Chip makers and packaging houses need to separate finished 200 mm wafers into dies without an operator at each wafer. They need a fully automatic dual-spindle dicing saw. An operator sets down a cassette of wafers, each taped to a steel film frame. Every frame must come back to its slot cut, washed and dry.

Streets run in two directions at right angles, and either blade must reach every street. Operators change worn blades often and by hand, so this must not mean dismantling the machine. They also want to take out a single frame for inspection while the cassette stays in place.

The saw stands in a clean room and runs around the clock. The site supplies clean air at 5 bar, deionised water, a drain and exhaust suction. Deionised water attacks plain steel and iron, so whatever it wets must withstand it. Electrical supply boxes may stand apart and don't count toward size or mass.

| Target | Value |
|---|---|
| Yearly volume | 150 |
| Size over all projections | at most 1400 wide, 1900 deep, 2000 mm high |
| Mass, dry | at most 1900 kg |
| Film frame | bore 250, outside 296, across flats 276, thickness 1.2 mm |
| Cassette | 25 slots at 6.35 mm pitch, up to 9 kg loaded |
| Blade | hub blade, 55.56 mm diameter, 19.05 mm bore |
| Each spindle | at least 50,000 rpm, with 1.5 kW at top speed |
| Fastest feed along the cut | at least 800 mm/s |
| Cut placement | within 3 µm across the wafer |
| Output | at least 12 wafers an hour, for 5 mm square dies cut at 70 mm/s |
| Supply | 380 V three-phase, at most 8 kVA |
| Guarding | no reach to driven parts or to a turning blade |

# The design

**What the cut and the clock ask for**

The cutting force is small. A spindle torque of 0.29 N m at the blade's 27.8 mm radius gives 0.29 / 0.0278 = 10 N. Stiffness, straightness and vibration therefore size the machine, not strength.

A 200 mm wafer with 5 mm dies has about 40 streets each way, so two blades need 40 passes. A pass takes 215 / 70 = 3.1 s, plus about 0.7 s to return and index. With 60 s allowed for loading and alignment, a wafer takes 40 × 3.8 + 60 = 212 s, or 17 an hour. If a two-minute wash followed in series, output would drop to about 11. Washing must run beside cutting.

**Fitting three stations into the floor space**

| Choice | Alternative | Why it loses |
|---|---|---|
| Cassette, loading place and spinner in one line, front to rear | Spinner to the right of the loading place | An open rail reaches 191 mm from the loading centre and the bowl is 350 mm across. The bowl would end at x = 945 + 191 + 350 = 1486, over the 1400 limit |
| Spindles facing each other on one line | Spindles side by side | Blade covers are about 101 mm wide, so each pass grows by 1.4 s and output falls to about 13 an hour |
| Portal bridge | Arm from one column | For equal section and a 430 mm span, an end-loaded cantilever bends 64 times as much as a centrally loaded beam fixed at both ends |
| Two transfer arms | One arm | The cups that lift wet, cut frames would also handle clean ones |

The loading place is 480 mm right of the blades. The chuck must also travel past them by half a wafer plus the blade's run-out, about 107 mm. X travel is 640 mm, which gives 160 mm past the blades. The chuck passes between the bridge's legs.

Each blade parks 205 mm from the wafer's middle and travels 360 mm, so it crosses the whole wafer. Facing heads can't bring their blades closer than about 36 mm, so they work half a wafer apart.

**Keeping the blades where the scale says**

Base and bridge are ribbed grey iron. The base stands on three feet, so a twist of the welded frame doesn't bend it.

X uses a 20 × 20 ball screw: 3000 rpm × 20 mm = 1000 mm/s. Y uses 5 mm lead and a glass scale with 0.1 µm resolution, one reading head per slide. Z has a 17 mm stroke and a braked motor.

The scale lies about 440 mm above the cut. A slide tilt of 6.8 µrad therefore costs the full 3 µm. Putting it there keeps it out of the spray.

**A spindle without oil**

A 24 mm ball bearing at 60,000 rpm would run at 1.44 million mm·rpm, with oil or grease near the wafer. Air bearings avoid that. Journal clearance is 0.03 mm on diameter. A third journal behind the motor raises the first critical speed.

The motor gives 0.29 × 6283 rad/s = 1.8 kW. Its brittle ring magnet sits in a shrunk titanium sleeve. Both blades turn the same way, so the rear spindle has left-hand threads and the cut tightens every nut.

**Holding tape flat, and the frame out of the way**

Vacuum holds the tape on a 196 mm porous plate inside a 210 mm body. Four clamps hold the frame's underside 3 mm below the chuck's top. Shut fingers stay 0.3 mm below the chuck's top. Theta turns 380°.

**Getting a jaw between frames**

At 6.35 mm pitch, the space between a frame's two neighbours is 2 × 6.35 − 1.2 = 11.5 mm. The open jaws are 7.5 mm high and clear them by 1.35 and 2.65 mm. Two rails close to a 277.5 mm gap and centre the frame.

The elevator rises 340 mm. At 335 mm a shelf under the cassette is level with the rails and takes a frame for inspection. Rated thrust is 1.27 × 2π × 0.9 / 0.005 = 1436 N, against 88 N for the cassette plus the stage's own weight.

**Keeping the water in**

A stainless pan, walls and folding bellows enclose the cut, but for the chuck's doorway and the slots where hoses and cables reach the heads. The lower hand stays down during the wash, and its clear lid covers most of the spinner bowl's mouth.

Blades are changed from the left, through a locked door and a 336 × 156 mm hatch opening held by two thumb screws.

Magnets keep all seven doors locked for 120 s after a stop, the hood's two among them. Without that lock, a long reach through the chuck's doorway could meet a turning blade, which coasts for an estimated 75 s. The hood's key switch asks the computer to stop the spindles and every servo axis; the stop button then cuts their power and starts the 120 s. Each opening costs two minutes. The coast has still to be measured, since the 120 s rest on it.

**How the pieces are made at 150 a year**

| Pieces | Material | Process and what it asks |
|---|---|---|
| Base, bridge | GJL-300 | Sand cast; 1° outside draft, 1.5° in open cores, raised pads for machining |
| X, Y and Z tables | GJL-300 | Sawn from continuous-cast stock, milled, ground |
| Frame | S235 tube | Sawn, jig-drilled, welded, coated |
| Chuck body, porous plate | Stainless 303, alumina | Turned; fired; bonded, then ground together as one face |
| Spindle shaft | Stainless 420 | Turned, hardened, ground, balanced |
| Air bearings | Bronze CuSn12 | Turned, drilled; three bores honed in line in the housing |
| Blade flanges | Stainless 17-4PH | Turned; taper and blade seat ground in one holding |
| Pan, walls, bowl | Stainless 304 | Laser-cut, bent or rolled, welded |
| Painted outer panels | DC01 | Laser-cut, folded, powder-coated |
| Transfer arms, centring rails | 6061-T6 | Milled or laser-cut |
| Hood | Acrylic | Laser-cut, cemented |

Laser cutting and folding need no press tools for the many different sheets. Guides, ball screws, servo and torque motors, drives, cylinders, valves, blades and the microscope are bought. So are a 380 to 200 V transformer and a backup supply, which stand behind the saw.

**Order of assembly**

1. Weld and coat the frame, then fit the base and X axis.
2. Fit pan, theta motor, bellows and chuck.
3. Lower the bridge through the open roof, square it to X, bolt it down, then dowel it.
4. Fit chamber walls, Y and Z slides, finished spindles and chamber roof.
5. Fit elevator, spinner, handling wall, arms and rails.
6. Fit electric units, drains and valves, then the front and right-hand doors and the hood.
7. Lay most looms and hoses, then close the left side, rear and roof.

**Check against the brief**

| Target | Verdict |
|---|---|
| 150 a year | Processes suit the volume; not costed |
| Size | Met: about 1237 × 1683 × 1802 mm against 1400 × 1900 × 2000, with door handle, stop button, drain socket and the screw heads on the hood |
| Mass | Met on the estimate: 1640 kg dry, limit 1900 |
| Frame, cassette, blade | Met: 277.5 mm rail gap for 276 mm flats, 7.5 mm jaws in an 11.5 mm space, 1436 N lift for 88 N and the stage, 19.04 mm seat in the blade's 19.05 mm bore |
| Either blade reaches every street | Met: 205 mm to one side of centre, 155 mm to the other, where the wafer needs 100 |
| Spindle | Rated 60,000 rpm and 1.8 kW; critical speed to be tested |
| Feed | Met: 1000 mm/s for the 800 asked. Stopping in the 53 mm left past the cut takes 0.8² / (2 × 0.053) = 6 m/s²; the X drive's peak of about 1040 N could do that with 170 kg, far more than the loaded slide |
| Placement | To be tested; scale height is the main risk. Slide tilt must be measured along Y and corrected in the control, or the scale moved nearer the cut |
| Output | To be tested; estimated 17 an hour |
| Supply | Met on the ratings: the main breaker is rated for 20 A × 200 V × √3 = 6.9 kVA; with the transformer's losses, 11 A × 380 V × √3 = 7.2 kVA, under the 8 allowed. A breaker carries some overload before it trips, so the draw at full work must be measured |
| Clean, dry return | To be tested |
| Clean room, around the clock | Not shown: at 40 × 17 × 8760 = 6 million passes a year, the life of X bellows, drag chain and spindle brushes must be proven, and particles counted |
| Site air at 5 bar | Lift cylinders are rated at it; the flow that bearings, ejectors and nozzles draw together has still to be added up |
| Withstands deionised water | To be tested; the 420 shaft noses, the sulphur-bearing 303 of chuck and spindles, and the anodised aluminium blade covers, nozzle arms, clamp arms and their actuators, microscope hood, spindle rear caps and spinner table are wetted parts to watch. Any that corrodes needs another alloy or a coating |
| Blade change, single-frame inspection | Met: left hatch, with two thumb screws and one blade nut to undo; shelf under the stage, level with the rails at 335 of 340 mm |
| Guarding | Missed, see below |

Guarding falls short in three places, all to be put right before release. The model still lacks the loading cover and the spring-held locks called for below:

- **Cassette stage:** it is open for loading and passes the side trim at 1 mm and the front trim at 8 mm. A hand can be pinched as it comes down. While it is up, a hand can also reach down below the elevator's cover to the turning screw. A clear cover must enclose the loading place, locked while the elevator moves and keeping its torque off when open. Its door, its lock and the wiring to the drives have still to be worked out.
- **Frame slot:** the hood's front is open by 24.5 mm above the sill, where frames pass. A notch 57 mm wide and about 52 mm high would let a hand in deeper, so the pane's edge runs straight, but fingers can still reach the moving gripper and its arm. The loading cover must shut off this slot as well, stay locked until the gripper has stopped, and keep the gripper's torque off while open. Cutting must then pause between passes, because the X axis shares the elevator's drive and loses its torque too.
- **Main breaker:** it cuts all power beyond its own incoming terminals, including that of the magnetic door locks, while the blades may still coast. The locks of all seven doors must be held by springs, and released by power only once the blades have stopped. Their bolts, the release circuit and a way to open a door while the breaker is off have still to be worked out.

The spinner is the other weak spot. Its stand, guide rods and lift plate are estimated at 115, 83 and 140 Hz. Together they give 1 / √(1/115² + 1/83² + 1/140²) = 61 Hz, against 50 Hz at 3000 rpm. That margin is thin and must be tested on the first machine.

design.py (build123d, millimetres) builds the pieces and their assembly, and ends with product, the parts list, where each made piece names the folder of its shop programs. Its other words: bodies: what moves as one, the first standing still; joins: how the copies of a body hold; joints: a tree, each at 0 in the pose drawn; stops: copies that meet at the end of a range; couples: gears, screws, belts and cables; followers: pushed along until they touch; order: each copy with the way it comes from, and how far; show: about six seconds of the product at work; beside: lies by the product; slings: cloth or cord fast to two bodies; yearly: how many are made in a year; spec: the ratings, loads, sizes and flows of such a product; drives: what moves each axis; tools: tool points with their payload; harnesses: wires and cables with their ends, holds and runs, cut to length; tolerances: datums, sizes and fits that matter, by piece. Part 1 of 11:

FILE: design.py
"""Fully automatic dual-spindle dicing saw, tooled for 200 mm wafers on film frames.

x runs along the front, y to the rear, z up from the floor under the front left corner.
Pieces of a moving or repeated module are built round that module's origin; those of the cabinet round the machine's.
The file reads: sizes, features, standard parts, the modules in their order of assembly, assembly, product.
"""
import math
from contextlib import contextmanager
from itertools import pairwise
from types import SimpleNamespace as Size
from typing import NamedTuple

from build123d import *


X, Y, Z = Vector(1, 0, 0), Vector(0, 1, 0), Vector(0, 0, 1)
BOTH = (-1, 1)

# ---------------------------------------------------------------- main sizes
WIDTH, DEPTH, HEIGHT = 1200, 1550, 1800
SKIRT, WAIST, BAND_TOP = 100, 850, 932  # lower edge of the panels, their upper edge, foot of the hood
TOWER_X, HOOD_Y = 620, 470  # right side of the tower, front of the hood
SHEET, RETURN, SEAM = 1.5, 22, 2  # panels: thickness, depth of the flanges, gap to the next
PANE = 5
LINE_X = 945  # cassette, loading place and spinner stand in this line
CUT_Y, SPINNER_Y = 715, 1270
STAGE_Z, CHUCK_Z, RAIL_Z, DECK_Z = 672, 900, 950, 915

# film frame 200, wafer chuck 200, hub blade 55.56
FRAME_FLATS, FRAME_OUTSIDE, FRAME_BORE, FRAME_THICK = 276, 296, 250, 1.2
RAIL_GAP = FRAME_FLATS + 1.5  # frame slots 200
FRAME_DROP = 3  # a clamped frame lies so far under the chuck's top
CHUCK_D, POROUS_D, POROUS_THICK = 210, 196, 6
BLADE_D, BLADE_BORE = 55.56, 19.05

# travels
X_TRAVEL, Y_TRAVEL, Z_TRAVEL, THETA_TRAVEL = 640, 360, 17, 380  # Z takes a new blade 2 under the chuck's top, and a worn one 1.2
ELEVATOR_TRAVEL, PUSH_TRAVEL, PULL_TRAVEL, RAIL_TRAVEL, JAW_TRAVEL = 340, 25, 420, 20, 3  # the inspection shelf is level with the rails at 335
UPPER_LIFT, LOWER_LIFT, SPINNER_LIFT, WASH_SWING = 180, 90, 100, 60

# frame: the low corner of each line of tubes
TUBE, TUBE_WALL, TUBE_CORNER, INSET = 50, 4, 5, 25
LEFT, TOWER_POST, MIDDLE, RIGHT = INSET, 520, TOWER_X - TUBE, WIDTH - INSET - TUBE
FRONT, STAGE_POST, SECOND, REAR = INSET, 45, HOOD_Y, DEPTH - INSET - TUBE
THIRD = (SECOND + REAR) / 2
BOTTOM, STOREY, BELT_LINE, SILL, TOP = 95, 295, WAIST - TUBE / 2, DECK_Z - TUBE, HEIGHT - PANE - TUBE
FLOOR_Z = BOTTOM + TUBE

# base, bridge and cutting heads
BASE_X, BASE_Z, BED_TOP, SEAT_Z = 130, 360, 600, 630  # left end, underside, screw seat, rail and bridge seats
BASE_FEET = [(240, CUT_Y - 480), (240, CUT_Y + 480), (995, CUT_Y)]
BRIDGE_X, BRIDGE_Z = 310, 1200  # face of the bridge, middle between its rails
BLADE_X, BLADE_PARK, BLADE_Z = 465, 205, 942.8  # parked blades: either side of the cutting line, raised
HEAD_OFFSET = 130  # from a blade back to the middle of its slide
BAY_X, BAY_HALF, BAY_TOP = MIDDLE - 5, 545, 1037  # the cutting chamber: its right wall, its ends, the ledges of its roof

# ---------------------------------------------------------------- features
CUT = Mode.SUBTRACT
ORIGIN = (0, 0, 0)
PITCH = {2: 0.4, 2.5: 0.45, 3: 0.5, 4: 0.7, 5: 0.8, 6: 1, 8: 1.25, 10: 1.5, 12: 1.75, 16: 2}
CLEARANCE = {2: 2.4, 2.5: 2.9, 3: 3.4, 4: 4.5, 5: 5.5, 6: 6.6, 8: 9, 10: 11, 12: 13.5, 16: 17.5}
COUNTERBORE = {2: 4.4, 2.5: 5.5, 3: 6.5, 4: 8, 5: 10, 6: 11, 8: 15, 10: 18, 12: 20, 16: 26}
CAP_HEAD = {2: 3.8, 2.5: 4.5, 3: 5.5, 4: 7, 5: 8.5, 6: 10, 8: 13, 10: 16, 12: 18, 16: 24}
SPIGOT_PLAY = 0.03  # a spigot is so much under its bore
CAST_DRAFT, CORE_DRAFT, PAD_DRAFT, CAST_ROUND = 1, 1.5, 15, 16  # degrees, and the radius in a core's corners
TIE_SLOT, HOSE_STOP, RIVET_D = (7, 3), 6, 3
PIN_PRESS = 0.02  # a hole that grips a dowel is reamed so much under size
CLINCH = {3: (4.2, 6.3, 1.5), 4: (5.4, 7.9, 2)}  # shank, body, height
HEX_KEY = {2: 1.5, 2.5: 2, 3: 2.5, 4: 3, 5: 4, 6: 5, 8: 6, 10: 8, 12: 10, 16: 14}


def at(origin, z=Z, x=None):
    """A place with its z, and if given its x, turned these ways."""
    return Location(Plane(origin, x_dir=x if x is not None else Y if abs(z.X) > 0.9 else X, z_dir=z))


def spot(place, point):
    return (place * Pos(*point)).position


def heading(place, way):
    return spot(place, way) - place.position


def grid(xs, ys, zs):
    """Every point that these coordinates give; each is a number or several."""
    xs, ys, zs = ([v] if isinstance(v, (int, float)) else list(v) for v in (xs, ys, zs))
    return [(x, y, z) for x in xs for y in ys for z in zs]


def about(middle, *halves):
    """middle, plus and minus each of the halves."""
    values = [middle]
    for half in halves:
        values = [v + s * half for v in values for s in BOTH]
    return values


def row(middle, pitch, count):
    return [middle + (k - (count - 1) / 2) * pitch for k in range(count)]


def block(x0, x1, y0, y1, z0, z1, mode=Mode.ADD):
    with Locations(((x0 + x1) / 2, (y0 + y1) / 2, (z0 + z1) / 2)):
        Box(abs(x1 - x0), abs(y1 - y0), abs(z1 - z0), mode=mode)


def rod(d, points, way, length, mode=Mode.ADD):
    """A cylinder from each point."""
    with Locations(*[at(p, way) for p in (points if isinstance(points, list) else [points])]):
        Cylinder(d / 2, length, align=(Align.CENTER, Align.CENTER, Align.MIN), mode=mode)


def bore(d, points, way, depth):
    rod(d, points, way, depth, CUT)


def outline(plane, corners):
    """A sketch through corners (u, v) or (u, v, radius)."""
    with BuildSketch(plane) as sketch:
        Polygon(*[c[:2] for c in corners], align=None)
        for radius in {c[2] for c in corners if c[2:] and c[2]}:
            round_ones = [Vector(c[:2]) for c in corners if c[2:] == (radius,)]
            fillet([v for v in sketch.vertices() if any((Vector(v) - c).length < 1e-4 for c in round_ones)], radius)
    return sketch.sketch


def prism(axis, start, end, corners, mode=Mode.ADD):
    """An outline extruded along "x" (corners in y, z), "y" (x, z) or "z" (x, y)."""
    plane, way = {"x": (Plane.YZ.offset(start), X), "y": (Plane.XZ.offset(-start), Y), "z": (Plane.XY.offset(start), Z)}[axis]
    extrude(outline(plane, corners), amount=end - start, dir=way, mode=mode)


def oblong(u0, u1, v0, v1, radius=0):
    return [(u0, v0, radius), (u1, v0, radius), (u1, v1, radius), (u0, v1, radius)]


def centred(size, radius=0):
    return oblong(*about(0, size[0] / 2), *about(0, size[1] / 2), radius)


def mirrored(half, middle=0):
    """A whole outline from its half on one side of u = middle."""
    return [(middle + c[0], *c[1:]) for c in half] + [(middle - c[0], *c[1:]) for c in half[::-1]]


def tapered(corners, height, draft):
    foot = outline(Plane.XY, corners).face()
    return Solid.extrude_taper(foot if foot.normal_at().Z > 0 else -foot, Z * height, draft)


def drafted(plane, corners, height, draft, rounded=0, mode=Mode.ADD):
    """A cast form: an outline that narrows as it rises from its plane, with its far edges rounded."""
    body = tapered(corners, height, draft)
    if rounded:
        body = body.fillet(rounded, body.faces().sort_by(Axis.Z)[-1].edges())
    add(plane * body, mode=mode)


def cored(plane, room, height):
    """A core (u0, u1, v0, v1) between ribs: drafted, and rounded on every edge but its mouth's."""
    body = tapered(oblong(*room), height, CORE_DRAFT)
    add(plane * body.fillet(CAST_ROUND, body.edges().filter_by_position(Axis.Z, 1, height + 1)))


def cast_pad(plane, foot, pad, stock):
    """A pad (u0, u1, v0, v1, machined top) on a casting's skin at foot."""
    u0, u1, v0, v1, top = pad
    flare = math.ceil((top - foot) * math.tan(math.radians(PAD_DRAFT)))
    drafted(plane.offset(foot), oblong(u0 - flare, u1 + flare, v0 - flare, v1 + flare, 6 + flare), top + stock - foot, PAD_DRAFT)


def turned(profile, mode=Mode.ADD):
    """A profile of (diameter, z) revolved about z."""
    revolve(outline(Plane.XZ, [(c[0] / 2, *c[1:]) for c in profile]), Axis.Z, mode=mode)


def ring(outside, inside, z0, z1, mode=Mode.ADD):
    turned([(inside, z0), (outside, z0), (outside, z1), (inside, z1)], mode)


def hexagon(flats, z0, z1, mode=Mode.ADD):
    with BuildSketch(Plane.XY.offset(z0)) as sketch:
        RegularPolygon(flats / 2, 6, major_radius=False)
    extrude(sketch.sketch, amount=z1 - z0, mode=mode)


def pipe(d, wall, points, radius):
    """A tube, or with no wall a rod, bent through the points."""
    with BuildLine() as path:
        FilletPolyline(*points, radius=radius)
    with BuildSketch(Plane(points[0], z_dir=Vector(points[1]) - Vector(points[0]))) as section:
        Circle(d / 2)
        if wall:
            Circle(d / 2 - wall, mode=CUT)
    sweep(section.sketch, path.wire())


def bent(axis, start, end, path, t=SHEET, radius=None):
    """Sheet folded along a path, as a rule with an inside radius of one thickness; the metal lies left of the path."""
    points, r = [Vector(p) for p in path], radius or t
    runs = [(b - a).normalized() for a, b in zip(points, points[1:])]
    near, far = [], []
    for k, p in enumerate(points):
        beside = runs[max(k - 1, 0):k + 1]
        before, after = beside[0], beside[-1]
        turn = (before.cross(after).Z > 0.01) - (before.cross(after).Z < -0.01)
        q = p + Z.cross(before + after) * (t / (1 + before.dot(after)))
        near.append((p.X, p.Y, {0: 0, 1: r + t, -1: r}[turn]))
        far.append((q.X, q.Y, {0: 0, 1: r, -1: r + t}[turn]))
    prism(axis, start, end, near + far[::-1])


def tray(x0, x1, y0, y1, z0, z1, face, without=(), t=SHEET):
    """Sheet on one face of a box ("-y"), folded up on the four sides but those left without; the flanges meet edge to edge."""
    span, normal = {"x": (x0, x1), "y": (y0, y1), "z": (z0, z1)}, face[1]
    floor, rim = span[normal][::1 if face[0] == "-" else -1]
    for across in "xyz".replace(normal, ""):
        along = "xyz".replace(normal, "").replace(across, "")
        (a, b), (start, end) = span[across], span[along]
        path = [(a, rim)] * ("-" + across not in without) + [(a, floor), (b, floor)] + [(b, rim)] * ("+" + across not in without)
        path = path if rim > floor else path[::-1]
        path = path if across < normal else [p[::-1] for p in path[::-1]]
        first, last = "-" + along not in without, "+" + along not in without
        bent(along, start + 2 * t * first, end - 2 * t * last, path, t)
        for side, wall in (("-", (a, a + t)), ("+", (b - t, b))):
            if side + across not in without and (first or last):
                flange = {across: wall, along: (start + (t + 0.1) * first, end - (t + 0.1) * last), normal: (floor + math.copysign(2 * t + 1, rim - floor), rim)}
                block(*flange["x"], *flange["y"], *flange["z"])


class Screws(NamedTuple):
    """A set of like screws. points: where each enters its thread; out: the way to its head; grip: what it clamps."""
    d: float
    length: float
    grip: float
    out: Vector
    points: list
    head: str = "Cap"

    def on(self, *places):
        return self._replace(out=heading(places[0], self.out), points=[spot(place, p) for place in places for p in self.points])

    def threads(self, depth):
        return [thread(self.d, Vector(p), Vector(p) - self.out * depth) for p in self.points]


def thread(d, start, end, male=False, pitch=None):
    return {"male": male, "d": d, "pitch": pitch or PITCH[d], "from": start, "to": end}


def drill(*sets, sink=0):
    """Clearance holes, and counterbores where the heads are sunk."""
    for s in sets:
        bore(CLEARANCE[s.d], s.points, s.out, s.grip)
        if sink:
            bore(COUNTERBORE[s.d], [Vector(p) + s.out * s.grip for p in s.points], s.out, sink)


def slotted(s, along, sink=0, play=2):
    """Clearance holes drawn out along a way, for screws that stand far apart."""
    for p in s.points:
        for d, start, depth in [(CLEARANCE[s.d], 0, s.grip)] + [(COUNTERBORE[s.d], s.grip, sink)] * bool(sink):
            with BuildSketch(Plane(p, along, s.out).offset(start)) as slot:
                SlotOverall(d + play, d)
            extrude(slot.sketch, amount=depth, mode=CUT)


def tap(*sets, depth=None):
    """Threads 1.5 pitches past the screws' tips, in core holes 2 pitches deeper; or plain to a given depth."""
    for s in sets:
        deep = depth or s.length - s.grip + 1.5 * PITCH[s.d]
        bore(s.d, s.points, -s.out, deep)
        if not depth:
            bore(round(s.d - PITCH[s.d] + 0.01, 1), s.points, -s.out, deep + 2 * PITCH[s.d])


def dowel_holes(d, points, way, depth):
    """Blind holes that grip dowels: reamed so deep, and drilled a little deeper."""
    bore(d - PIN_PRESS, points, way, depth)
    bore(d - 0.2, points, way, depth + 2)


def port(d, points, way, depth, pitch=None):
    """A tapped port for a fitting or gland, on a passage of its core size."""
    bore(d, points, way, min(1.2 * d, 9))
    bore(d - (pitch or PITCH[d]), points, way, depth)


def o_ring_groove(inside, cord, z):
    """In the face under z: a quarter of squeeze."""
    ring(inside + 2.8 * cord, inside, z - 0.75 * cord, z, CUT)


class Plug(NamedTuple):
    """A kind of plug, and the mouth that takes it."""
    name: str
    wide: float
    high: float
    deep: float


MOTOR_PLUG, SMALL_PLUG, SUPPLY_PLUG = Plug("Micro-Fit 2x4", 13.5, 7.5, 6.5), Plug("Micro-Fit 2x2", 7.5, 7.5, 6.5), Plug("Mini-Fit 2x2", 10, 10, 9.5)
MAINS_PLUG, BUS_PLUG, VALVE_PLUG, SENSOR_PLUG = Plug("pluggable 5.08 4", 21, 15.5, 8.5), Plug("RJ45", 12, 8, 13.5), Plug("Micro-Fit 2x6", 19.5, 7.5, 6.5), Plug("Micro-Fit 2x12", 37.5, 7.5, 6.5)
TINY_PLUG, RIBBON_PLUG, ISLAND_PLUG = Plug("JST GH 3", 5.2, 4.4, 4), Plug("IDC 34", 48, 6.4, 6), Plug("Micro-Fit 2x7", 22.5, 7.5, 6.5)


class Cable(NamedTuple):
    kind: str
    d: float
    amps: float = 0


MOTOR_CABLE, SPINDLE_CABLE = Cable("8x0.5 screened robot cable", 8.1, 2.8), Cable("4x1.5 screened robot cable", 8.5, 7)
FEED_CABLE, MAINS_CABLE, BACKUP_CABLE = Cable("4x6 cable", 13.4, 20), Cable("4x2.5 cable", 9.6, 8), Cable("3x1.5 cable", 7.1, 2)
SUPPLY_CABLE, CONTROL_CABLE, PAIR, VALVE_CABLE = Cable("2x0.75 cable", 5.6, 4), Cable("4x0.25 cable", 4.8, 0.1), Cable("2x0.25 cable", 4.2, 0.8), Cable("14x0.14 cable", 6.1, 0.5)
DATA_CABLE, SCALE_CABLE, SENSOR_CABLE = Cable("Cat6 robot cable", 4, 0.3), Cable("12x0.14 screened robot cable", 6.3, 0.2), Cable("3x0.14 robot cable", 3.5, 0.05)
REED_CABLE = Cable("2x0.14 robot cable", 3, 0.02)
HOSES = {d: Cable(f"PU hose {d}x{inside}", d) for d, inside in ((4, 2.5), (6, 4), (8, 5), (10, 6.5))}
PRESSURE_HOSE = Cable("braided PTFE hose 4x2 for 200 bar", 4)


def socket(place, plug, housing=0):
    """A mouth that looks along the place's z, in a housing so deep if it stands proud."""
    under = (Align.CENTER, Align.CENTER, Align.MAX)
    with Locations(place):
        if housing:
            Box(plug.wide + 3, plug.high + 3, housing, align=under)
        Box(plug.wide, plug.high, plug.deep, align=under, mode=CUT)


def push_in(place, tube, long=8):
    """A hose connector whose mouth looks along the place's z."""
    rod(tube + 5, place.position, heading(place, -Z), long)
    bore(tube, place.position, heading(place, -Z), HOSE_STOP)
    bore(0.65 * tube, place.position, heading(place, -Z), long + 2)


def clinch_holes(*sets):
    for s in sets:
        bore(CLINCH[s.d][0], s.points, -s.out, SHEET)


def rivet_holes(places):
    bore(RIVET_D + 0.2, [place.position for place in places], heading(places[0], -Z), 2 * SHEET)


# ---------------------------------------------------------------- the lists that product is made from
PIECES, PLACES, BODIES = {}, {}, {"frame": []}
JOINS, JOINTS, STOPS, COUPLES, FOLLOWERS, SLINGS, DRIVES, ORDER = [], [], [], [], [], [], [], []
HARNESSES, TIES = [], []
benches = [ORDER]  # the last is where steps now go: the machine, or a group built aside

WHITE, DARK, AMBER = "#d5d8cf paint", "#262b33 paint", "#9c7420 clear"
FRAME_STEEL = ("mild steel S235", WHITE)
PAINTED = ("steel DC01", WHITE)
ZINC_SHEET = ("steel DC01", "yellow zinc steel")
STAINLESS = ("stainless steel 304", "brushed stainless steel")
ALUMINIUM = ("aluminium 6061-T6", "anodised aluminium")
STEEL = ("steel C45", "blackened steel")
IRON = ("cast iron GJL-300", "#55595a paint")


def piece_name(function):
    return function.__name__[len("make_"):].replace("_", " ").capitalize()


def made(material, finish, **more):
    def listed(function):
        PIECES[piece_name(function)] = {"folder": function.__name__[len("make_"):], "material": material, "finish": finish, **more}
        return function
    return listed


def bought(what, material=None, finish=None, grams=None, **more):
    def listed(function):
        words = {"bought": what, "material": material, "finish": finish, "grams": grams, **more}
        PIECES[piece_name(function)] = {k: v for k, v in words.items() if v is not None}
        return function
    return listed


def copy(name, places=Location(), body="frame"):
    """Copies of a piece at these places; gives their names."""
    names = []
    for place in places if isinstance(places, list) else [places]:
        PLACES.setdefault(name, []).append(place)
        names.append(f"{name}-{len(PLACES[name])}")
    BODIES.setdefault(body, []).extend(names)
    return names


def fit(names, way=Z, travel=60, **more):
    """A step of the order: these copies come from that way."""
    benches[-1].append({"put": list(names), **(more or {"from": way, "travel": travel})})
    return names


def put(name, places=Location(), body="frame", way=Z, travel=60, **more):
    return fit(copy(name, places, body), way, travel, **more)


def screw(s, body="frame", **more):
    name = f"{s.head} screw M{s.d}x{s.length}"
    PIECES[name] = {"bought": f"{'ISO4762' if s.head == 'Cap' else 'ISO7380'} M{s.d}x{s.length}", "finish": "stainless steel"}
    return put(name, [at(Vector(p) + s.out * s.grip, s.out) for p in s.points], body, s.out, s.length + 1, **more)


def clinch(s, sheet, body="frame"):
    """Presses a nut into the back of the sheet for each of these screws."""
    PIECES[f"Clinch nut M{s.d}"] = {"bought": f"CLINCH M{s.d}", "finish": "stainless steel"}
    join(put(f"Clinch nut M{s.d}", [at(Vector(p) - s.out * SHEET, -s.out) for p in s.points], body, -s.out, 5), sheet, "press")


def join(these, those, how):
    """Joins copies in pairs, or all of them to one."""
    JOINS.extend([a, b, how] for a, b in zip(these, those * len(these) if len(those) == 1 else those))


@contextmanager
def group(name, way=Z, travel=60, **more):
    """What is built aside, and then goes in as one."""
    benches.append([])
    yield
    steps = benches.pop()
    benches[-1].append({"group": name, "steps": steps})
    fit(["@" + name], way, travel, **more)


def joint(name, kind, on, point, axis, span=None, **more):
    """A joint; the body that it moves has its name."""
    JOINTS.append({"name": name, "type": kind, "on": on, "moves": name, "at": point, "axis": axis, **({"range": span} if span else {}), **more})


def drive(name, by, rated, peak, speed, brake=False):
    DRIVES.append({"joint": name, "by": by, "rated": rated, "peak": peak, "speed": speed, "brake": brake})


def place_of(name):
    kind, number = name.rsplit("-", 1)
    return PLACES[kind][int(number) - 1]


def tie_slots(name, half=6):
    """A slot either side of each cable tie that the looms put on this sheet."""
    for t in TIES:
        if t.on.startswith(f"{name}-"):
            with BuildSketch(Plane(place_of(t.on).inverse() * at(t.point, t.off, t.along))) as slots, Locations((0, -half), (0, half)):
                SlotOverall(*TIE_SLOT)
            extrude(slots.sketch, amount=-PLATE, mode=CUT)


def placed(name, piece):
    return [place * piece for place in PLACES[name]]


# ---------------------------------------------------------------- standard parts and catalogue units
def make_cap_screw(d, length):  # ISO 4762
    with BuildPart() as part:
        head, lead = CAP_HEAD[d], min(0.12 * d, 0.6)
        turned([(0, -length), (d - 2 * lead, -length), (d, lead - length), (d, 0), (head, 0), (head, 0.9 * d), (0.9 * head, d), (0, d)])
        hexagon(HEX_KEY[d], 0.45 * d, d, CUT)
    return part.part


def make_button_screw(d, length):  # ISO 7380
    with BuildPart() as part:
        turned([(0, -length), (0.76 * d, -length), (d, 0.12 * d - length), (d, 0), (1.9 * d, 0), (1.9 * d, 0.08 * d), (1.5 * d, 0.4 * d, 0.8 * d), (0.78 * d, 0.55 * d), (0, 0.55 * d)])
        hexagon(0.62 * d, 0.22 * d, d, CUT)
    return part.part


def set_screw(d, length):  # ISO 4026
    with BuildPart() as part:
        turned([(0, -length), (0.65 * d, -length), (d, 0.18 * d - length), (d, 0), (0, 0)])
        hexagon(d / 2, -d / 2, 0, CUT)
    return part.part


def dowel(d, length):  # ISO 2338
    with BuildPart() as part:
        rod(d, ORIGIN, Z, length)
        chamfer(part.edges().filter_by(GeomType.CIRCLE), 0.08 * d)
    return part.part


def o_ring(inside, cord):
    with BuildPart() as part:
        Torus((inside + cord) / 2, cord / 2)
    return part.part


def make_clinch_nut(d):
    shank, body, high = CLINCH[d]
    with BuildPart() as part:
        turned([(d, -0.9), (shank, -0.9), (shank, 0), (body, 0), (body, high), (d, high)])
    return part.part


@bought(f"RIVET {RIVET_D}x{2 * SHEET:g}", finish="stainless steel")
def make_rivet():  # as set, through two sheets
    with BuildPart() as part:
        turned([(0, 1.8), (2, 1.8), (4.2, 1.2, 1.5), (5.25, 0), (RIVET_D, 0), (RIVET_D, -2 * SHEET), (5.25, -2 * SHEET), (4.2, -2 * SHEET - 1.2, 1.5), (2, -2 * SHEET - 1.8), (0, -2 * SHEET - 1.8)])
    return part.part


# profile rails: the rail lies on z = 0 along x
RAIL_15 = Size(width=15, high=15, waist=11, screw=4, screw_length=20, hole=4.5, head=7.5, sink=5.3, top=28, gap=4.3, block=(41, 23, 34), holes=(0, 13), deep=5)  # short carriages
RAIL_20 = Size(width=20, high=17.5, waist=14.6, screw=5, screw_length=20, hole=6, head=9.5, sink=8.5, top=30, gap=4.6, block=(77.5, 50.5, 44), holes=(18, 16), deep=6)
RAIL_25 = Size(width=23, high=22, waist=16.6, screw=6, screw_length=25, hole=7, head=11, sink=9, top=40, gap=5.5, block=(84, 58, 48), holes=(17.5, 17.5), deep=8)
SHORT_20 = Size(**vars(RAIL_20) | {"block": (50, 29, 44), "holes": (0, 16)})
RAIL_PITCH, RAIL_SHOULDER = 60, 3  # one rail of a pair lies against a machined shoulder


def rail_screws(r, length, every=1):
    return Screws(r.screw, r.screw_length, r.high - r.sink, Z, grid(row(0, RAIL_PITCH, int((length - 16) // RAIL_PITCH) + 1), 0, 0)[::every])


def block_screws(r, length=12):
    return Screws(r.screw, length, length - r.deep + 1, Z, grid(about(0, r.holes[0]) if r.holes[0] else 0, about(0, r.holes[1]), r.top))


def rail_section(r, play=0):
    w, n, h = r.width / 2 + play, r.waist / 2 + play, r.high
    return mirrored([(w, -play), (w, 0.45 * h), (n, 0.58 * h), (n, 0.68 * h), (w, 0.8 * h), (w, h + play)])


def profile_rail(r, length):
    with BuildPart() as part:
        prism("x", -length / 2, length / 2, rail_section(r))
        with Locations(*[(x, 0, r.high) for x, _, _ in rail_screws(r, length).points]):
            CounterBoreHole(r.hole / 2, r.head / 2, r.sink)
    return part.part


def rail_block(r):
    over_caps, steel, width = r.block
    with BuildPart() as part:
        block(*about(0, steel / 2), *about(0, width / 2), r.gap, r.top)
        block(*about(0, over_caps / 2), *about(0, width / 2 - 0.5), r.gap, r.top - 1.5)  # end caps with wipers
        prism("x", -over_caps, over_caps, rail_section(r, 0.05), CUT)
        tap(block_screws(r), depth=r.deep)
        nipple = ((steel + over_caps) / 4, width / 2, r.top - 6)  # flush grease nipple
        rod(4, nipple, -Y, 1)
        bore(2, nipple, -Y, 3)
    return part.part


def guide(name, rail_set, rails, blocks, on, moves, length, block_kind=None, **screws_way):
    """Screws the rails down, and runs the blocks onto them."""
    put(f"{name} rail", rails, on, heading(rails[0], Z))
    screw(rail_set, on, **screws_way)
    for offset, body in zip(blocks, moves):
        put(block_kind or f"{name} rail block", [rail * Pos(offset, 0, 0) for rail in rails], body, heading(rails[0], X), length / 2 - offset + 45)


# servo motors: the flange's face lies on z = 0, the shaft points to +z
SERVO_40 = Size(square=40, circle=46, screw=4, screw_length=12, spigot=30, rise=2.5, flange=5, shaft=8, out=25, corners=(45, 225))
SERVO_60 = Size(square=60, circle=70, screw=5, screw_length=16, spigot=50, rise=3, flange=7.5, shaft=14, out=30, corners=(45, 135, 225, 315))


def circle_points(d, angles, z=0):
    return [(d / 2 * math.cos(math.radians(a)), d / 2 * math.sin(math.radians(a)), z) for a in angles]


DIAGONALS, QUARTERS, SIXTHS = range(45, 360, 90), range(0, 360, 90), range(0, 360, 60)


def motor_screws(m):
    return Screws(m.screw, m.screw_length, m.flange, -Z, circle_points(m.circle, m.corners))


def motor_socket(m, length):
    return at((0, m.square / 2 + 8, 10 - length), Y)


def servo_case(m, length):
    half = m.square / 2
    with BuildPart() as part:
        prism("z", 17 - length, 0, oblong(-half, half, -half, half, 3))
        prism("z", -length, 17 - length, oblong(2 - half, half - 2, 2 - half, half - 2, 3))  # encoder
        bore(2 * CLEARANCE[m.screw], circle_points(m.circle, m.corners, -m.flange), -Z, length)
        rod(m.spigot - SPIGOT_PLAY, ORIGIN, Z, m.rise)
        socket(motor_socket(m, length), MOTOR_PLUG, 12)
        drill(motor_screws(m))
        bore(m.shaft + 0.1, (0, 0, m.rise), -Z, 0.8 * length)
    return part.part


def servo_shaft(m, length):
    with BuildPart() as part:
        turned([(0, -0.7 * length), (m.shaft, -0.7 * length), (m.shaft, m.out - 0.5), (m.shaft - 1, m.out), (0, m.out)])
    return part.part


SERVO_100W = "AC servo motor with absolute encoder on one cable, 40 flange, 0.1 kW, 0.32 N m, 3000 rpm, IP67 with shaft seal"
SERVO_200W = "AC servo motor with absolute encoder on one cable, 60 flange, 0.2 kW, 0.64 N m, 3000 rpm"
SERVO_400W = "AC servo motor with absolute encoder on one cable, 60 flange, 0.4 kW, 1.27 N m, 3000 rpm"
MOTOR_CASE, MOTOR_SHAFT = ("aluminium and steel", "black paint"), ("steel C45", "steel")
GROUND = ("bearing steel", "ground steel")

# ball screw drives: the screw runs along +z from its shoulder, -y looks to the seat, +y to the slide
BK10 = Size(name="Small", journal=10, end=8, width=60, high=39, axis=22, long=25, cover=5, across=46, along=13, ears=32.5, top=34, inner=34, lock=18, foot=8, sunk=0,
            coupling=(25, 32, 11), motor=SERVO_40, face=94, wall=10, reach=20, block=(46, 30), block_holes=(17, 8), block_screw=4, buffer=24)
BK15 = Size(name="Large", journal=15, end=12, width=70, high=48, axis=28, long=27, cover=6, across=54, along=15, ears=38, top=40, inner=37, lock=25, foot=10, sunk=10,
            coupling=(40, 44, 14), motor=SERVO_60, face=111, wall=12, reach=32, block=(66, 40), block_holes=(27, 10), block_screw=6, buffer=31)
SCREW_12X4 = Size(d=12, lead=4, body=24, long=40, flange=40, flats=30, circle=32, angles=DIAGONALS, screw=4, support=BK10, nut="Z ball nut", housing="Z nut housing")
SCREW_20X5 = Size(d=20, lead=5, body=36, long=51, flange=58, flats=44, circle=47, angles=DIAGONALS, screw=6, support=BK15, nut="Ball nut", housing="Nut housing")
SCREW_20X20 = Size(d=20, lead=20, body=39, long=47, flange=62, flats=46, circle=50, angles=(30, 150, 210, 330), screw=5, support=BK15, nut="X ball nut", housing="X nut housing")
NUT_FLANGE, NUT_START, LOCK_NUT, BUFFER, FREE_BEARING, FREE_LONG = 10, 25, 8, 8, 9, 20
OVERHUNG = 21  # a screw up to so many diameters long has no far bearing: the elevator's whirls at twice its speed, and buckles at three times its peak force
FREE_SCREWS = Screws(6, 50, BK15.ears, Y, grid(about(0, BK15.across / 2), -BK15.axis, 0))
SENSOR_D, SENSOR_LONG, SENSOR_PROUD, SENSOR_GAP = 8, 70, 13, 1  # the plug end stands clear behind the thickest wall


def support_screws(b):
    return Screws(6, 50, b.ears + b.foot - b.sunk, Y, grid(about(0, b.across / 2), -b.axis - b.foot, about(-2 - b.long / 2, b.along / 2)))


def nut_screws(s):
    return Screws(s.screw, 20, NUT_FLANGE, -Z, circle_points(s.circle, s.angles))


def nut_block_screws(b, length=20, grip=11):
    return Screws(b.block_screw, length, grip, Y, grid(about(0, b.block_holes[0]), b.reach, about(b.block[1] / 2, b.block_holes[1])))


def lock_thread(b, male):
    return [thread(b.journal, (0, 0, -b.inner), (0, 0, -b.inner - LOCK_NUT - 2 * male), male, 1)]


def free_end(place, length):
    return place * Pos(0, 0, length + FREE_BEARING / 2)


def home_place(s, place, nut_at):
    """The seat of the sensor that sees the nut's housing at home."""
    return place * at((0, -s.flats / 2 - 2 - SENSOR_GAP - SENSOR_PROUD, nut_at + s.support.block[1] / 2), Y)


def ball_screw(s, length):
    b = s.support
    journal = b.inner + LOCK_NUT + 2
    with BuildPart() as part:
        rod(s.d, ORIGIN, Z, length)
        rod(b.journal, ORIGIN, -Z, journal)
        rod(b.end, ORIGIN, -Z, journal + 4 + b.coupling[2])
        if length > OVERHUNG * s.d:
            rod(b.journal, ORIGIN, Z, length + FREE_BEARING + 4)
    return part.part


def ball_nut(s):
    with BuildPart() as part:
        rod(s.flange, ORIGIN, -Z, NUT_FLANGE)
        Box(s.flange, s.flats, 3 * NUT_FLANGE, mode=Mode.INTERSECT)
        rod(s.body, ORIGIN, Z, s.long - NUT_FLANGE)
        Hole(s.d / 2 + 0.05)
        drill(nut_screws(s))
    return part.part


def nut_block(s):
    b = s.support
    with BuildPart() as part:
        block(*about(0, b.block[0] / 2), -s.flats / 2 - 2, b.reach, 0, b.block[1])
        Hole(s.body / 2 + 0.25)
        tap(nut_screws(s), nut_block_screws(b))
    return part.part


def support_block(b, z0, z1):
    prism("z", z0, z1, mirrored([(b.width / 2, -b.axis), (b.width / 2, b.ears - b.axis), (b.top / 2, b.ears - b.axis), (b.top / 2, b.high - b.axis)]))


def fixed_support(b):
    with BuildPart() as part:
        support_block(b, -2 - b.long, -2)
        block(*about(0, b.top / 2 - 1), *about(0, b.top / 2 - 1), -2 - b.long - b.cover, -2 - b.long)
        Hole(0.7 * b.journal + 1.55)
        drill(support_screws(b), sink=b.sunk)
    return part.part


def plain_ring(outside, inside, z0, z1):
    with BuildPart() as part:
        ring(outside, inside, z0, z1)
    return part.part


def support_bearings(b):
    """What turns in a fixed support: collars, inner rings and lock nut."""
    with BuildPart() as part:
        ring(b.lock, b.journal, -b.inner - LOCK_NUT, -b.inner)
        with PolarLocations(b.lock / 2, 4):
            Box(3, 3, 4 * b.inner, mode=CUT)
        ring(1.4 * b.journal + 3, b.journal, -b.inner, 0)
    return part.part


def coupling(b):
    d, long, hub = b.coupling
    top = -b.inner - LOCK_NUT - 6
    low, wave = top - long, (long - 2 * hub) / 8
    with BuildPart() as part:
        waves = [(d - (2 if k % 2 else 9), low + hub + k * wave) for k in range(9)]
        turned([(b.motor.shaft, low), (d, low), (d, low + hub), *waves, (d, top - hub), (d, top), (b.end, top), (b.end, top - hub), (d - 12, top - hub), (d - 12, low + hub), (b.motor.shaft, low + hub)])
    return part.part


def motor_mount(b):
    seat, top = -b.axis - b.foot, b.motor.square / 2
    with BuildPart() as part:
        prism("x", *about(0, b.width / 2), [(seat, 0), (seat, -b.face), (top, -b.face), (top, b.wall - b.face), (-b.axis, b.wall - b.face), (-b.axis, 0)])
        bore(b.motor.spigot, (0, 0, -b.face), Z, b.wall)
        tap(motor_screws(b.motor).on(Pos(0, 0, -b.face) * Rot(0, 0, 90)), depth=b.wall)
        drill(support_screws(b))
    return part.part


@bought(SERVO_200W, *MOTOR_CASE, 783)
def make_medium_motor():  # both Y axes and the three belts
    return servo_case(SERVO_60, 80)


@bought(SERVO_200W, *MOTOR_SHAFT, 117)
def make_medium_motor_shaft():
    return servo_shaft(SERVO_60, 80)


@bought(SERVO_400W, *MOTOR_CASE, 1131)
def make_large_motor():  # X axis and spinner
    return servo_case(SERVO_60, 100)


@bought(SERVO_400W, *MOTOR_SHAFT, 169)
def make_large_motor_shaft():
    return servo_shaft(SERVO_60, 100)


@bought("screw end bearing unit with its lock nut, size BK15, 70 x 48, axis 28 high", *STEEL, 508)
def make_large_fixed_support():
    return fixed_support(BK15)


@bought("screw end bearing unit with its lock nut, size BK15, 70 x 48, axis 28 high", *GROUND, 73, threads=lock_thread(BK15, False))
def make_large_support_bearings():
    return support_bearings(BK15)


@bought("screw end bearing unit with its lock nut, size BK10, 60 x 39, axis 22 high", *STEEL, 360)
def make_small_fixed_support():
    return fixed_support(BK10)


@bought("screw end bearing unit with its lock nut, size BK10, 60 x 39, axis 22 high", *GROUND, 40, threads=lock_thread(BK10, False))
def make_small_support_bearings():
    return support_bearings(BK10)


@bought("free screw support BF15, block 70 x 48, axis 28 high", *STEEL, 336)
def make_free_support():
    with BuildPart() as part:
        support_block(BK15, *about(0, FREE_LONG / 2))
        Hole(16.05)
        drill(FREE_SCREWS)
    return part.part


@bought("free screw support BF15, block 70 x 48, axis 28 high", *GROUND, 31)
def make_free_support_bearing():
    return plain_ring(32, BK15.journal, *about(0, FREE_BEARING / 2))


@bought("bellows coupling 10 N m, 40 x 44, clamp hubs bored 12 and 14", "aluminium hubs, stainless steel bellows", "aluminium", 94)
def make_large_coupling():
    return coupling(BK15)


@bought("bellows coupling 2 N m, 25 x 32, clamp hubs bored 8", "aluminium hubs, stainless steel bellows", "aluminium", 30)
def make_small_coupling():
    return coupling(BK10)


@bought("urethane stop collar 20 x 31 x 8", "rubber PU", "black rubber", 6)
def make_large_buffer():
    return plain_ring(BK15.buffer, 19.4, 0, BUFFER)


@bought("urethane stop collar 12 x 24 x 8", "rubber PU", "black rubber", 3)
def make_small_buffer():
    return plain_ring(BK10.buffer, 11.6, 0, BUFFER)


@made(*ALUMINIUM)
def make_large_motor_mount():
    return motor_mount(BK15)


@made(*ALUMINIUM)
def make_small_motor_mount():
    return motor_mount(BK10)


@bought("inductive sensor M8 x 1, 70 long, with lock nut, flush, 1.5 mm, two-wire 24 V, plug M8", "stainless steel", "stainless steel", 18,
        threads=[thread(SENSOR_D, ORIGIN, (0, 0, SENSOR_PROUD - SENSOR_LONG + 7), True, 1)])
def make_home_sensor():
    with BuildPart() as part:
        rod(SENSOR_D, (0, 0, SENSOR_PROUD), -Z, SENSOR_LONG - 7)
        rod(6.5, (0, 0, SENSOR_PROUD), -Z, SENSOR_LONG)
        hexagon(13, 0, 4)
    return part.part


# drag chains: the fixed end lies on z = 0 and ends at x = 0, the loop is toward +x
CHAIN = Size(inside=(25, 38), outside=(35, 54), radius=75, pitch=46, bracket=30, tail=21, screws=Screws(4, 12, 3, Z, grid(-15, about(0, 9), 0), "Button"))
WIDE_CHAIN = Size(**vars(CHAIN) | {"inside": (25, 57), "outside": (35, 73)})
SMALL_CHAIN = Size(inside=(11, 12), outside=(15, 19), radius=28, pitch=20, bracket=16, tail=11, screws=Screws(3, 8, 1.5, Z, [(-8, 0, 0)], "Button"))
CHAIN_LEAD, CHAIN_CLEAR, CARRIER_THICK = 20, 1, 3


def chain_name(c, travel):
    return f"drag chain {c.inside[0]} x {c.inside[1]} inside, R {c.radius}, travel {travel}, with tie combs"


def chain_high(c):
    return 2 * c.radius + c.outside[0]


def chain_end_screws(place, travel):
    return CHAIN.screws.on(place * at((travel / 2, 0, chain_high(CHAIN) + CHAIN_CLEAR), -Z))


def bracket_floor(c):
    """The screws' heads are sunk in it."""
    return c.screws.grip + 0.6 * c.screws.d


def drag_chain(c, travel):
    turn, middle, (high, _) = travel / 2 + CHAIN_LEAD, chain_high(c) / 2, c.outside
    with BuildPart() as part:
        with BuildLine() as path:
            low = Line((-c.bracket, 0, high / 2), (turn, 0, high / 2))
            loop = ThreePointArc(low @ 1, (turn + c.radius, 0, middle), (turn, 0, middle + c.radius))
            Line(loop @ 1, (travel / 2 - c.tail, 0, middle + c.radius))
        with BuildSketch(Plane(low @ 0, x_dir=Z, z_dir=X)):
            Rectangle(*c.outside)
            Rectangle(*c.inside, mode=CUT)
        sweep(path=path.wire())
        block(-c.bracket, 0, *about(0, c.inside[1] / 2), 0, bracket_floor(c))
        block(-c.bracket, 0, *about(0, c.inside[1] / 2), bracket_floor(c), high, CUT)
        on_loop = [Pos(turn, 0, middle) * Rot(0, angle, 0) * Pos(0, 0, c.radius) for angle in range(18, 180, 36)]
        with Locations(*on_loop, *[(turn - (k + 0.5) * c.pitch, 0, middle - c.radius) for k in range(int(travel / 2 // c.pitch))]):
            Box(c.pitch / 2, c.inside[1], 1.5 * high, mode=CUT)  # between the cross bars
        drill(c.screws, sink=c.screws.d)
    return part.part


def screw_drive(name, axis, s, length, place, nut_at, motor_kind, on, slide_way, torque, speed, brake=False, side=1, **screws_way):
    """Builds a ball screw with its bearings, coupling and motor, bolts it down, and lets it drive the slide called axis. side: of the motor's socket."""
    b, rotor, supported = s.support, f"{axis} screw", length > OVERHUNG * s.d
    along, up = heading(place, Z), heading(place, Y)
    nut_place, motor_place, far = place * Pos(0, 0, nut_at), place * Pos(0, 0, -b.face) * Rot(0, 0, 90 * side), free_end(place, length)
    if b is BK15:
        put("Home sensor", home_place(s, place, nut_at), on, up, SENSOR_LONG)
    with group(f"{axis} drive", up, 100):
        spindle, nut = copy(f"{name} ball screw", place, rotor), copy(s.nut, nut_place, axis)
        fit(spindle + nut)
        put(s.housing, nut_place, axis, along, length - nut_at + 20)
        screw(nut_screws(s).on(nut_place), axis)
        join(put(f"{b.name} buffer", place, rotor, -along, 80) + put(f"{b.name} buffer", place * Pos(0, 0, length - BUFFER), rotor, along), spindle, "press")
        fit(copy(f"{b.name} fixed support", place, on) + copy(f"{b.name} support bearings", place, rotor), -along, 80)
        bellows = put(f"{b.name} coupling", place, rotor, -along)
        put(f"{b.name} motor mount", place, on, -up, 80)
        motor = fit(copy(motor_kind, motor_place, on) + copy(f"{motor_kind} shaft", motor_place, rotor), -along)
        screw(motor_screws(b.motor).on(motor_place), on)
        join(spindle + motor[1:], bellows, "clamp")
        if supported:
            join(fit(copy("Free support", far, on) + copy("Free support bearing", far, rotor), along)[1:], spindle, "press")
    screw(support_screws(b).on(place), on, **screws_way)
    if supported:
        screw(FREE_SCREWS.on(far), on)
    joint(rotor, "hinge", on, place.position, -slide_way)
    COUPLES.append({"follows": rotor, "drive": axis, "ratio": 360 / s.lead, "between": spindle + nut, "unit": True})
    force = round(torque * 2 * math.pi * 0.9 / (s.lead / 1000))
    drive(axis, motor, force, round(2.9 * force), speed, brake)


# ---------------------------------------------------------------- fastenings that go into the frame
ELEVATOR_Y, COLUMN_X, COLUMN_WEB = 307.5, TOWER_POST + TUBE, 16
ELEVATOR_RAILS_Z = (380, 740)
WALL_THICK, WALL_SCREWS_Z = 12, (1110, 1720)
BOSS_D, LUG_WIDE, LUG_THICK, PIVOT_IN, PIVOT_D = 12, 10, 8, 8, 5
FEET = grid((90, WIDTH - 90), (215, DEPTH - 95), 0)
FOOT_HIGH, FOOT_PLATE, FOOT_THICK, FOOT_STUD = 46, 120, 12, 16
BEARER, PAD, FORK_TUBES_Y = 100, (90, 56), (605, 1410)
STAGE_DOOR_TOP = 650
HOOD_PITCH = 542  # from the front half of the hood's side to the rear half
BAND_BRACKETS_Y = [y + k * HOOD_PITCH for k in (0, 1) for y in (505, 975)]
BRACKET_TOP = BAND_TOP - SHEET

BASE_SCREWS = Screws(16, 60, 40, Z, [(x, y, BASE_Z) for x, y in BASE_FEET])
COLUMN_SCREWS = Screws(8, 25, COLUMN_WEB, X, grid(COLUMN_X, about(ELEVATOR_Y, 106), [z + TUBE / 2 for z in ELEVATOR_RAILS_Z]))
WALL_SCREWS = Screws(6, 20, 5, X, grid(TOWER_X, [y + 32 for y in (SECOND, THIRD, REAR)], WALL_SCREWS_Z))
TOWER_SIDE_SCREWS = Screws(4, 8, SHEET, -Y, grid(TOWER_X - 12, HOOD_Y, (1200, 1700)), "Button")
POST_SCREWS = Screws(4, 8, SHEET, X, grid(TOWER_X - SHEET, 64, (1409, 1509)), "Button")
ROOF_SCREWS = Screws(4, 8, SHEET, Z, grid(LEFT + 25, (60, 1490), TOP + TUBE) + grid(MIDDLE + 14, (530, 1490), TOP + TUBE), "Button")
HOOD_TOP_SCREWS = Screws(4, 12, PANE, Z, grid(TOWER_X - 12, (HOOD_Y + 70, HOOD_Y + 470), TOP + TUBE), "Button")
HOOD_HALVES = [Pos(0, k * HOOD_PITCH, 0) for k in (0, 1)]
SILL_SCREWS = Screws(4, 16, 10, Z, grid((700, 1030), SECOND + 12, DECK_Z))
DECK_SCREWS = Screws(4, 8, SHEET, Z, grid((700, 1030), REAR + 12, DECK_Z), "Button")
RAIL_SLIDE_SCREWS = Screws(4, 12, 6.5, Z, grid(about(LINE_X, 112, 8), THIRD + 32, DECK_Z))
SWITCH_SCREWS = Screws(4, 16, 10, Z, grid(RIGHT + 32, about(615, 30), DECK_Z))
BAND_SCREWS = Screws(5, 12, 2 * SHEET, Z, grid(WIDTH - 16, BAND_BRACKETS_Y, BRACKET_TOP), "Button")
PLATE = 3  # floors and mounting plates, thick enough to be tapped
FLOOR_SCREWS = Screws(5, 12, PLATE, Z, grid((90, WIDTH - 90), (FRONT + 25, REAR + 25), FLOOR_Z), "Button")
SUMP_SCREWS = Screws(5, 12, SHEET, -X, grid(LEFT, (560, 900), WAIST - 12), "Button")
VALVE_PLATE_SCREWS = Screws(5, 12, PLATE, -Z, grid(LEFT + 10, (1010, 1140), BELT_LINE), "Button")
DRAIN_BOX_SCREWS = Screws(5, 12, 5, Z, grid(LEFT + 38, (808, 1282), STOREY + TUBE), "Button")
PANEL_REST_SCREWS = Screws(4, 8, 2, -X, grid(LEFT, about(0, 22), STOREY + 38), "Button")
PANEL_RESTS = [Pos(0, y, 0) for y in (565, 720, 1400)]
FILTER_PLATE_SCREWS = Screws(5, 12, SHEET, -X, grid(LEFT, REAR + 25, (500, 710)), "Button")
POWER_PLATE_SCREWS = Screws(5, 12, PLATE, -Y, grid((LEFT + 25, MIDDLE + 25), REAR, (950, 1600)), "Button")

BULKHEAD_SCREWS = Screws(5, 12, SHEET, Y, grid((LEFT + 25, MIDDLE + 25), REAR + TUBE, (380, 760)), "Button")
# The spinner hangs on a stand of its own, clear of the base's bearers: a folded plate whose splayed wings are welded to two cross tubes.
# Stand (115 Hz), 20 mm guide rods (83 Hz at least) and steel lift plate (140 Hz) together put its first mode at about 60 Hz, over the 50 Hz of top speed.
SPINNER_FACE, SPINNER_TUBES_Z, STAND = SPINNER_Y - 86, (395, 550), Size(thick=6, face=66, root=145)
DRIP_TRAY_SCREWS = [Screws(5, 12, SHEET, way, [(x, REAR + 18, STOREY + TUBE + 20)], "Button") for x, way in ((TOWER_X, X), (RIGHT, -X))]
STRAP_SCREWS = Screws(5, 12, 2, X, grid(RIGHT + TUBE, 1345, (BOTTOM + 35, STOREY + 15)), "Button")
LOOM_TRAY_Z, LOOM_TRAY_THICK = 1415, 2
LOOM_TRAY_SCREWS = Screws(5, 12, LOOM_TRAY_THICK, -X, grid(LEFT, (SECOND + 38, REAR + 15), LOOM_TRAY_Z), "Button")
LOOM_BAR, LOOM_BAR_WALL, LOOM_BAR_BEND, LOOM_RAIL = 8, 1, 16, [(-240, 0, 0), (-240, 0, 50), (240, 0, 50), (240, 0, 0)]
LOOM_RAILS = {"utility": at(((LEFT + TOWER_POST + TUBE) / 2, FRONT + TUBE, 540), Y, X), "tower": at((TOWER_POST + 25, FRONT + TUBE, 1190), Y, Z), "hinge": at((LEFT + TUBE, FRONT + 30, 1140), X, Z),
              "side": at((RIGHT + 25, THIRD + TUBE, 605), Y, Z), "bed": at((MIDDLE, THIRD + 25, 550), -X, Z), "wall": at((MIDDLE + 15, THIRD + TUBE, 1190), Y, Z)}
RISER_X, RISER_Y, RISER_TOP = (480, 610), 1420, 860
SWITCH_LEAD, SWITCH_LEADS_OUT = at((RIGHT + 32, 615, DECK_Z + SHEET), -Z), (RIGHT + 25, 1090, SILL)  # the door switches' leads run inside the deck rail
LOCK_HALF, LOCK_SIDES, LOCK_FACE = 40, (-8, 16), 15.5  # every steel door has a guard lock
LOCKS = {"tower door": at((430, FRONT, WAIST + 14), -Y), "stage door": at((760, FRONT, 620), -Y),
         "front side door": at((RIGHT + TUBE, THIRD + 16, 690), X, Z), "rear side door": at((RIGHT + TUBE, REAR + 16, 690), X, Z),
         "chamber door": at((LEFT, SECOND + 36, 1200), -X, Z)}
LOCK_SCREWS = Screws(4, 8, 3, Z, grid(about(0, LOCK_HALF + 6), 0, 0), "Button")
SOCKET_BOND = Screws(5, 12, 1, X, [(COLUMN_X, FRONT + TUBE / 2, 1200)], "Button")  # earths the wrist strap socket

# panels that hang on two pegs and are screwed to a boss, the long one to two: the panel's edges, where the pegs stand along it, and the heights of bosses and pegs
LOWER_BOSSES, UPPER_BOSSES = (WAIST - 13, BOTTOM + 25), (WAIST + 14, TOP + 25)
LEFT_SEAMS = (INSET, SECOND + TUBE / 2, 996, DEPTH + SEAM)
LEFT_PANELS = {
    "Left lower panel": (LEFT_SEAMS[0], DEPTH, SKIRT, WAIST, (250, 1300), LOWER_BOSSES),
    "Left front upper panel": (LEFT_SEAMS[0], LEFT_SEAMS[1] - SEAM, WAIST + SEAM, HEIGHT, (110, 430), UPPER_BOSSES),
    "Left rear upper panel": (LEFT_SEAMS[2], DEPTH, WAIST + SEAM, HEIGHT, (1050, 1450), UPPER_BOSSES)}
REAR_PANELS = {
    "Rear service panel": (RETURN + SEAM, TOWER_X, SKIRT, WAIST, (100, 545), LOWER_BOSSES),
    "Rear upper panel": (RETURN + SEAM, TOWER_X, WAIST + SEAM, HEIGHT, (100, 545), UPPER_BOSSES),
    "Rear right panel": (TOWER_X + SEAM, WIDTH - INSET, SKIRT, BAND_TOP - SEAM, (670, 1100), (SILL + 25, BOTTOM + 25))}
PANEL_SCREWS = {name: Screws(5, 12, SHEET, -X, grid(SHEET, p[4] if name == "Left lower panel" else sum(p[4]) / 2, p[5][0]), "Button") for name, p in LEFT_PANELS.items()}
PANEL_SCREWS |= {name: Screws(5, 12, SHEET, Y, grid(sum(p[4]) / 2, DEPTH - SHEET, p[5][0]), "Button") for name, p in REAR_PANELS.items()}
PANEL_PEGS = {name: [at((SHEET, y, p[5][1]), -X) for y in p[4]] for name, p in LEFT_PANELS.items()}
PANEL_PEGS |= {name: [at((x, DEPTH - SHEET, p[5][1]), Y) for x in p[4]] for name, p in REAR_PANELS.items()}
PEG_NECK, PEG_HEAD, PEG_HOLE = 7, 9.5, 10
PEG_DROP = (PEG_HOLE - PEG_NECK) / 2

# doors and the panels that show no screws stand on lugs inside their top and bottom flanges
SIDE_DOOR_Y, SIDE_DOOR_WIDE = (474, 1013), 536
LUG_PLAY = 0.5
LOW_LUG = SKIRT + SHEET


def top_lug(edge):
    return edge - SHEET - LUG_THICK


TOWER_DOOR_TOP, STAGE_SIDE_TOP = 1795, 647
PIN_LUGS = [at((WIDTH - PIVOT_IN, y + PIVOT_IN, z), Z, -X) for y in SIDE_DOOR_Y for z in (LOW_LUG + LUG_PLAY, top_lug(WAIST))]
PIN_LUGS += [at((x, PIVOT_IN, top_lug(WAIST)), Z, Y) for x in (50, 545)]
SCREW_LUGS = [at((x, PIVOT_IN, LOW_LUG), Z, Y) for x in (100, 545)] + [at((WIDTH - PIVOT_IN, y, LOW_LUG), Z, -X) for y in (180, 430)]
PIN_LUGS += [at((WIDTH - PIVOT_IN, 80, top_lug(STAGE_SIDE_TOP)), Z, -X)]
CHAMBER_DOOR_Y, CHAMBER_DOOR_Z = (LEFT_SEAMS[1], LEFT_SEAMS[2] - 3), (WAIST + SEAM, TOWER_DOOR_TOP)
CHAMBER_PIVOT = (PIVOT_IN, CHAMBER_DOOR_Y[1] - PIVOT_IN)
PIN_LUGS += [Pos(*CHAMBER_PIVOT, z) for z in (CHAMBER_DOOR_Z[0] + SHEET + LUG_PLAY, top_lug(CHAMBER_DOOR_Z[1]))]
CORNER_LUGS = [Pos(WIDTH - PIVOT_IN, PIVOT_IN, z) for z in (LOW_LUG + LUG_PLAY, top_lug(STAGE_DOOR_TOP))]
CORNER_LUGS += [at((PIVOT_IN, PIVOT_IN, z + LUG_THICK), -Z, -X) for z in (WAIST + SEAM + SHEET + LUG_PLAY, top_lug(TOWER_DOOR_TOP))]

# ---------------------------------------------------------------- welded frame
# each kind of member: its way, its length, its section, and the low corner of each copy
SQUARE, VENT_D = (TUBE, TUBE), 4.5
SPAN, BAY = RIGHT - LEFT - TUBE, THIRD - SECOND - TUBE
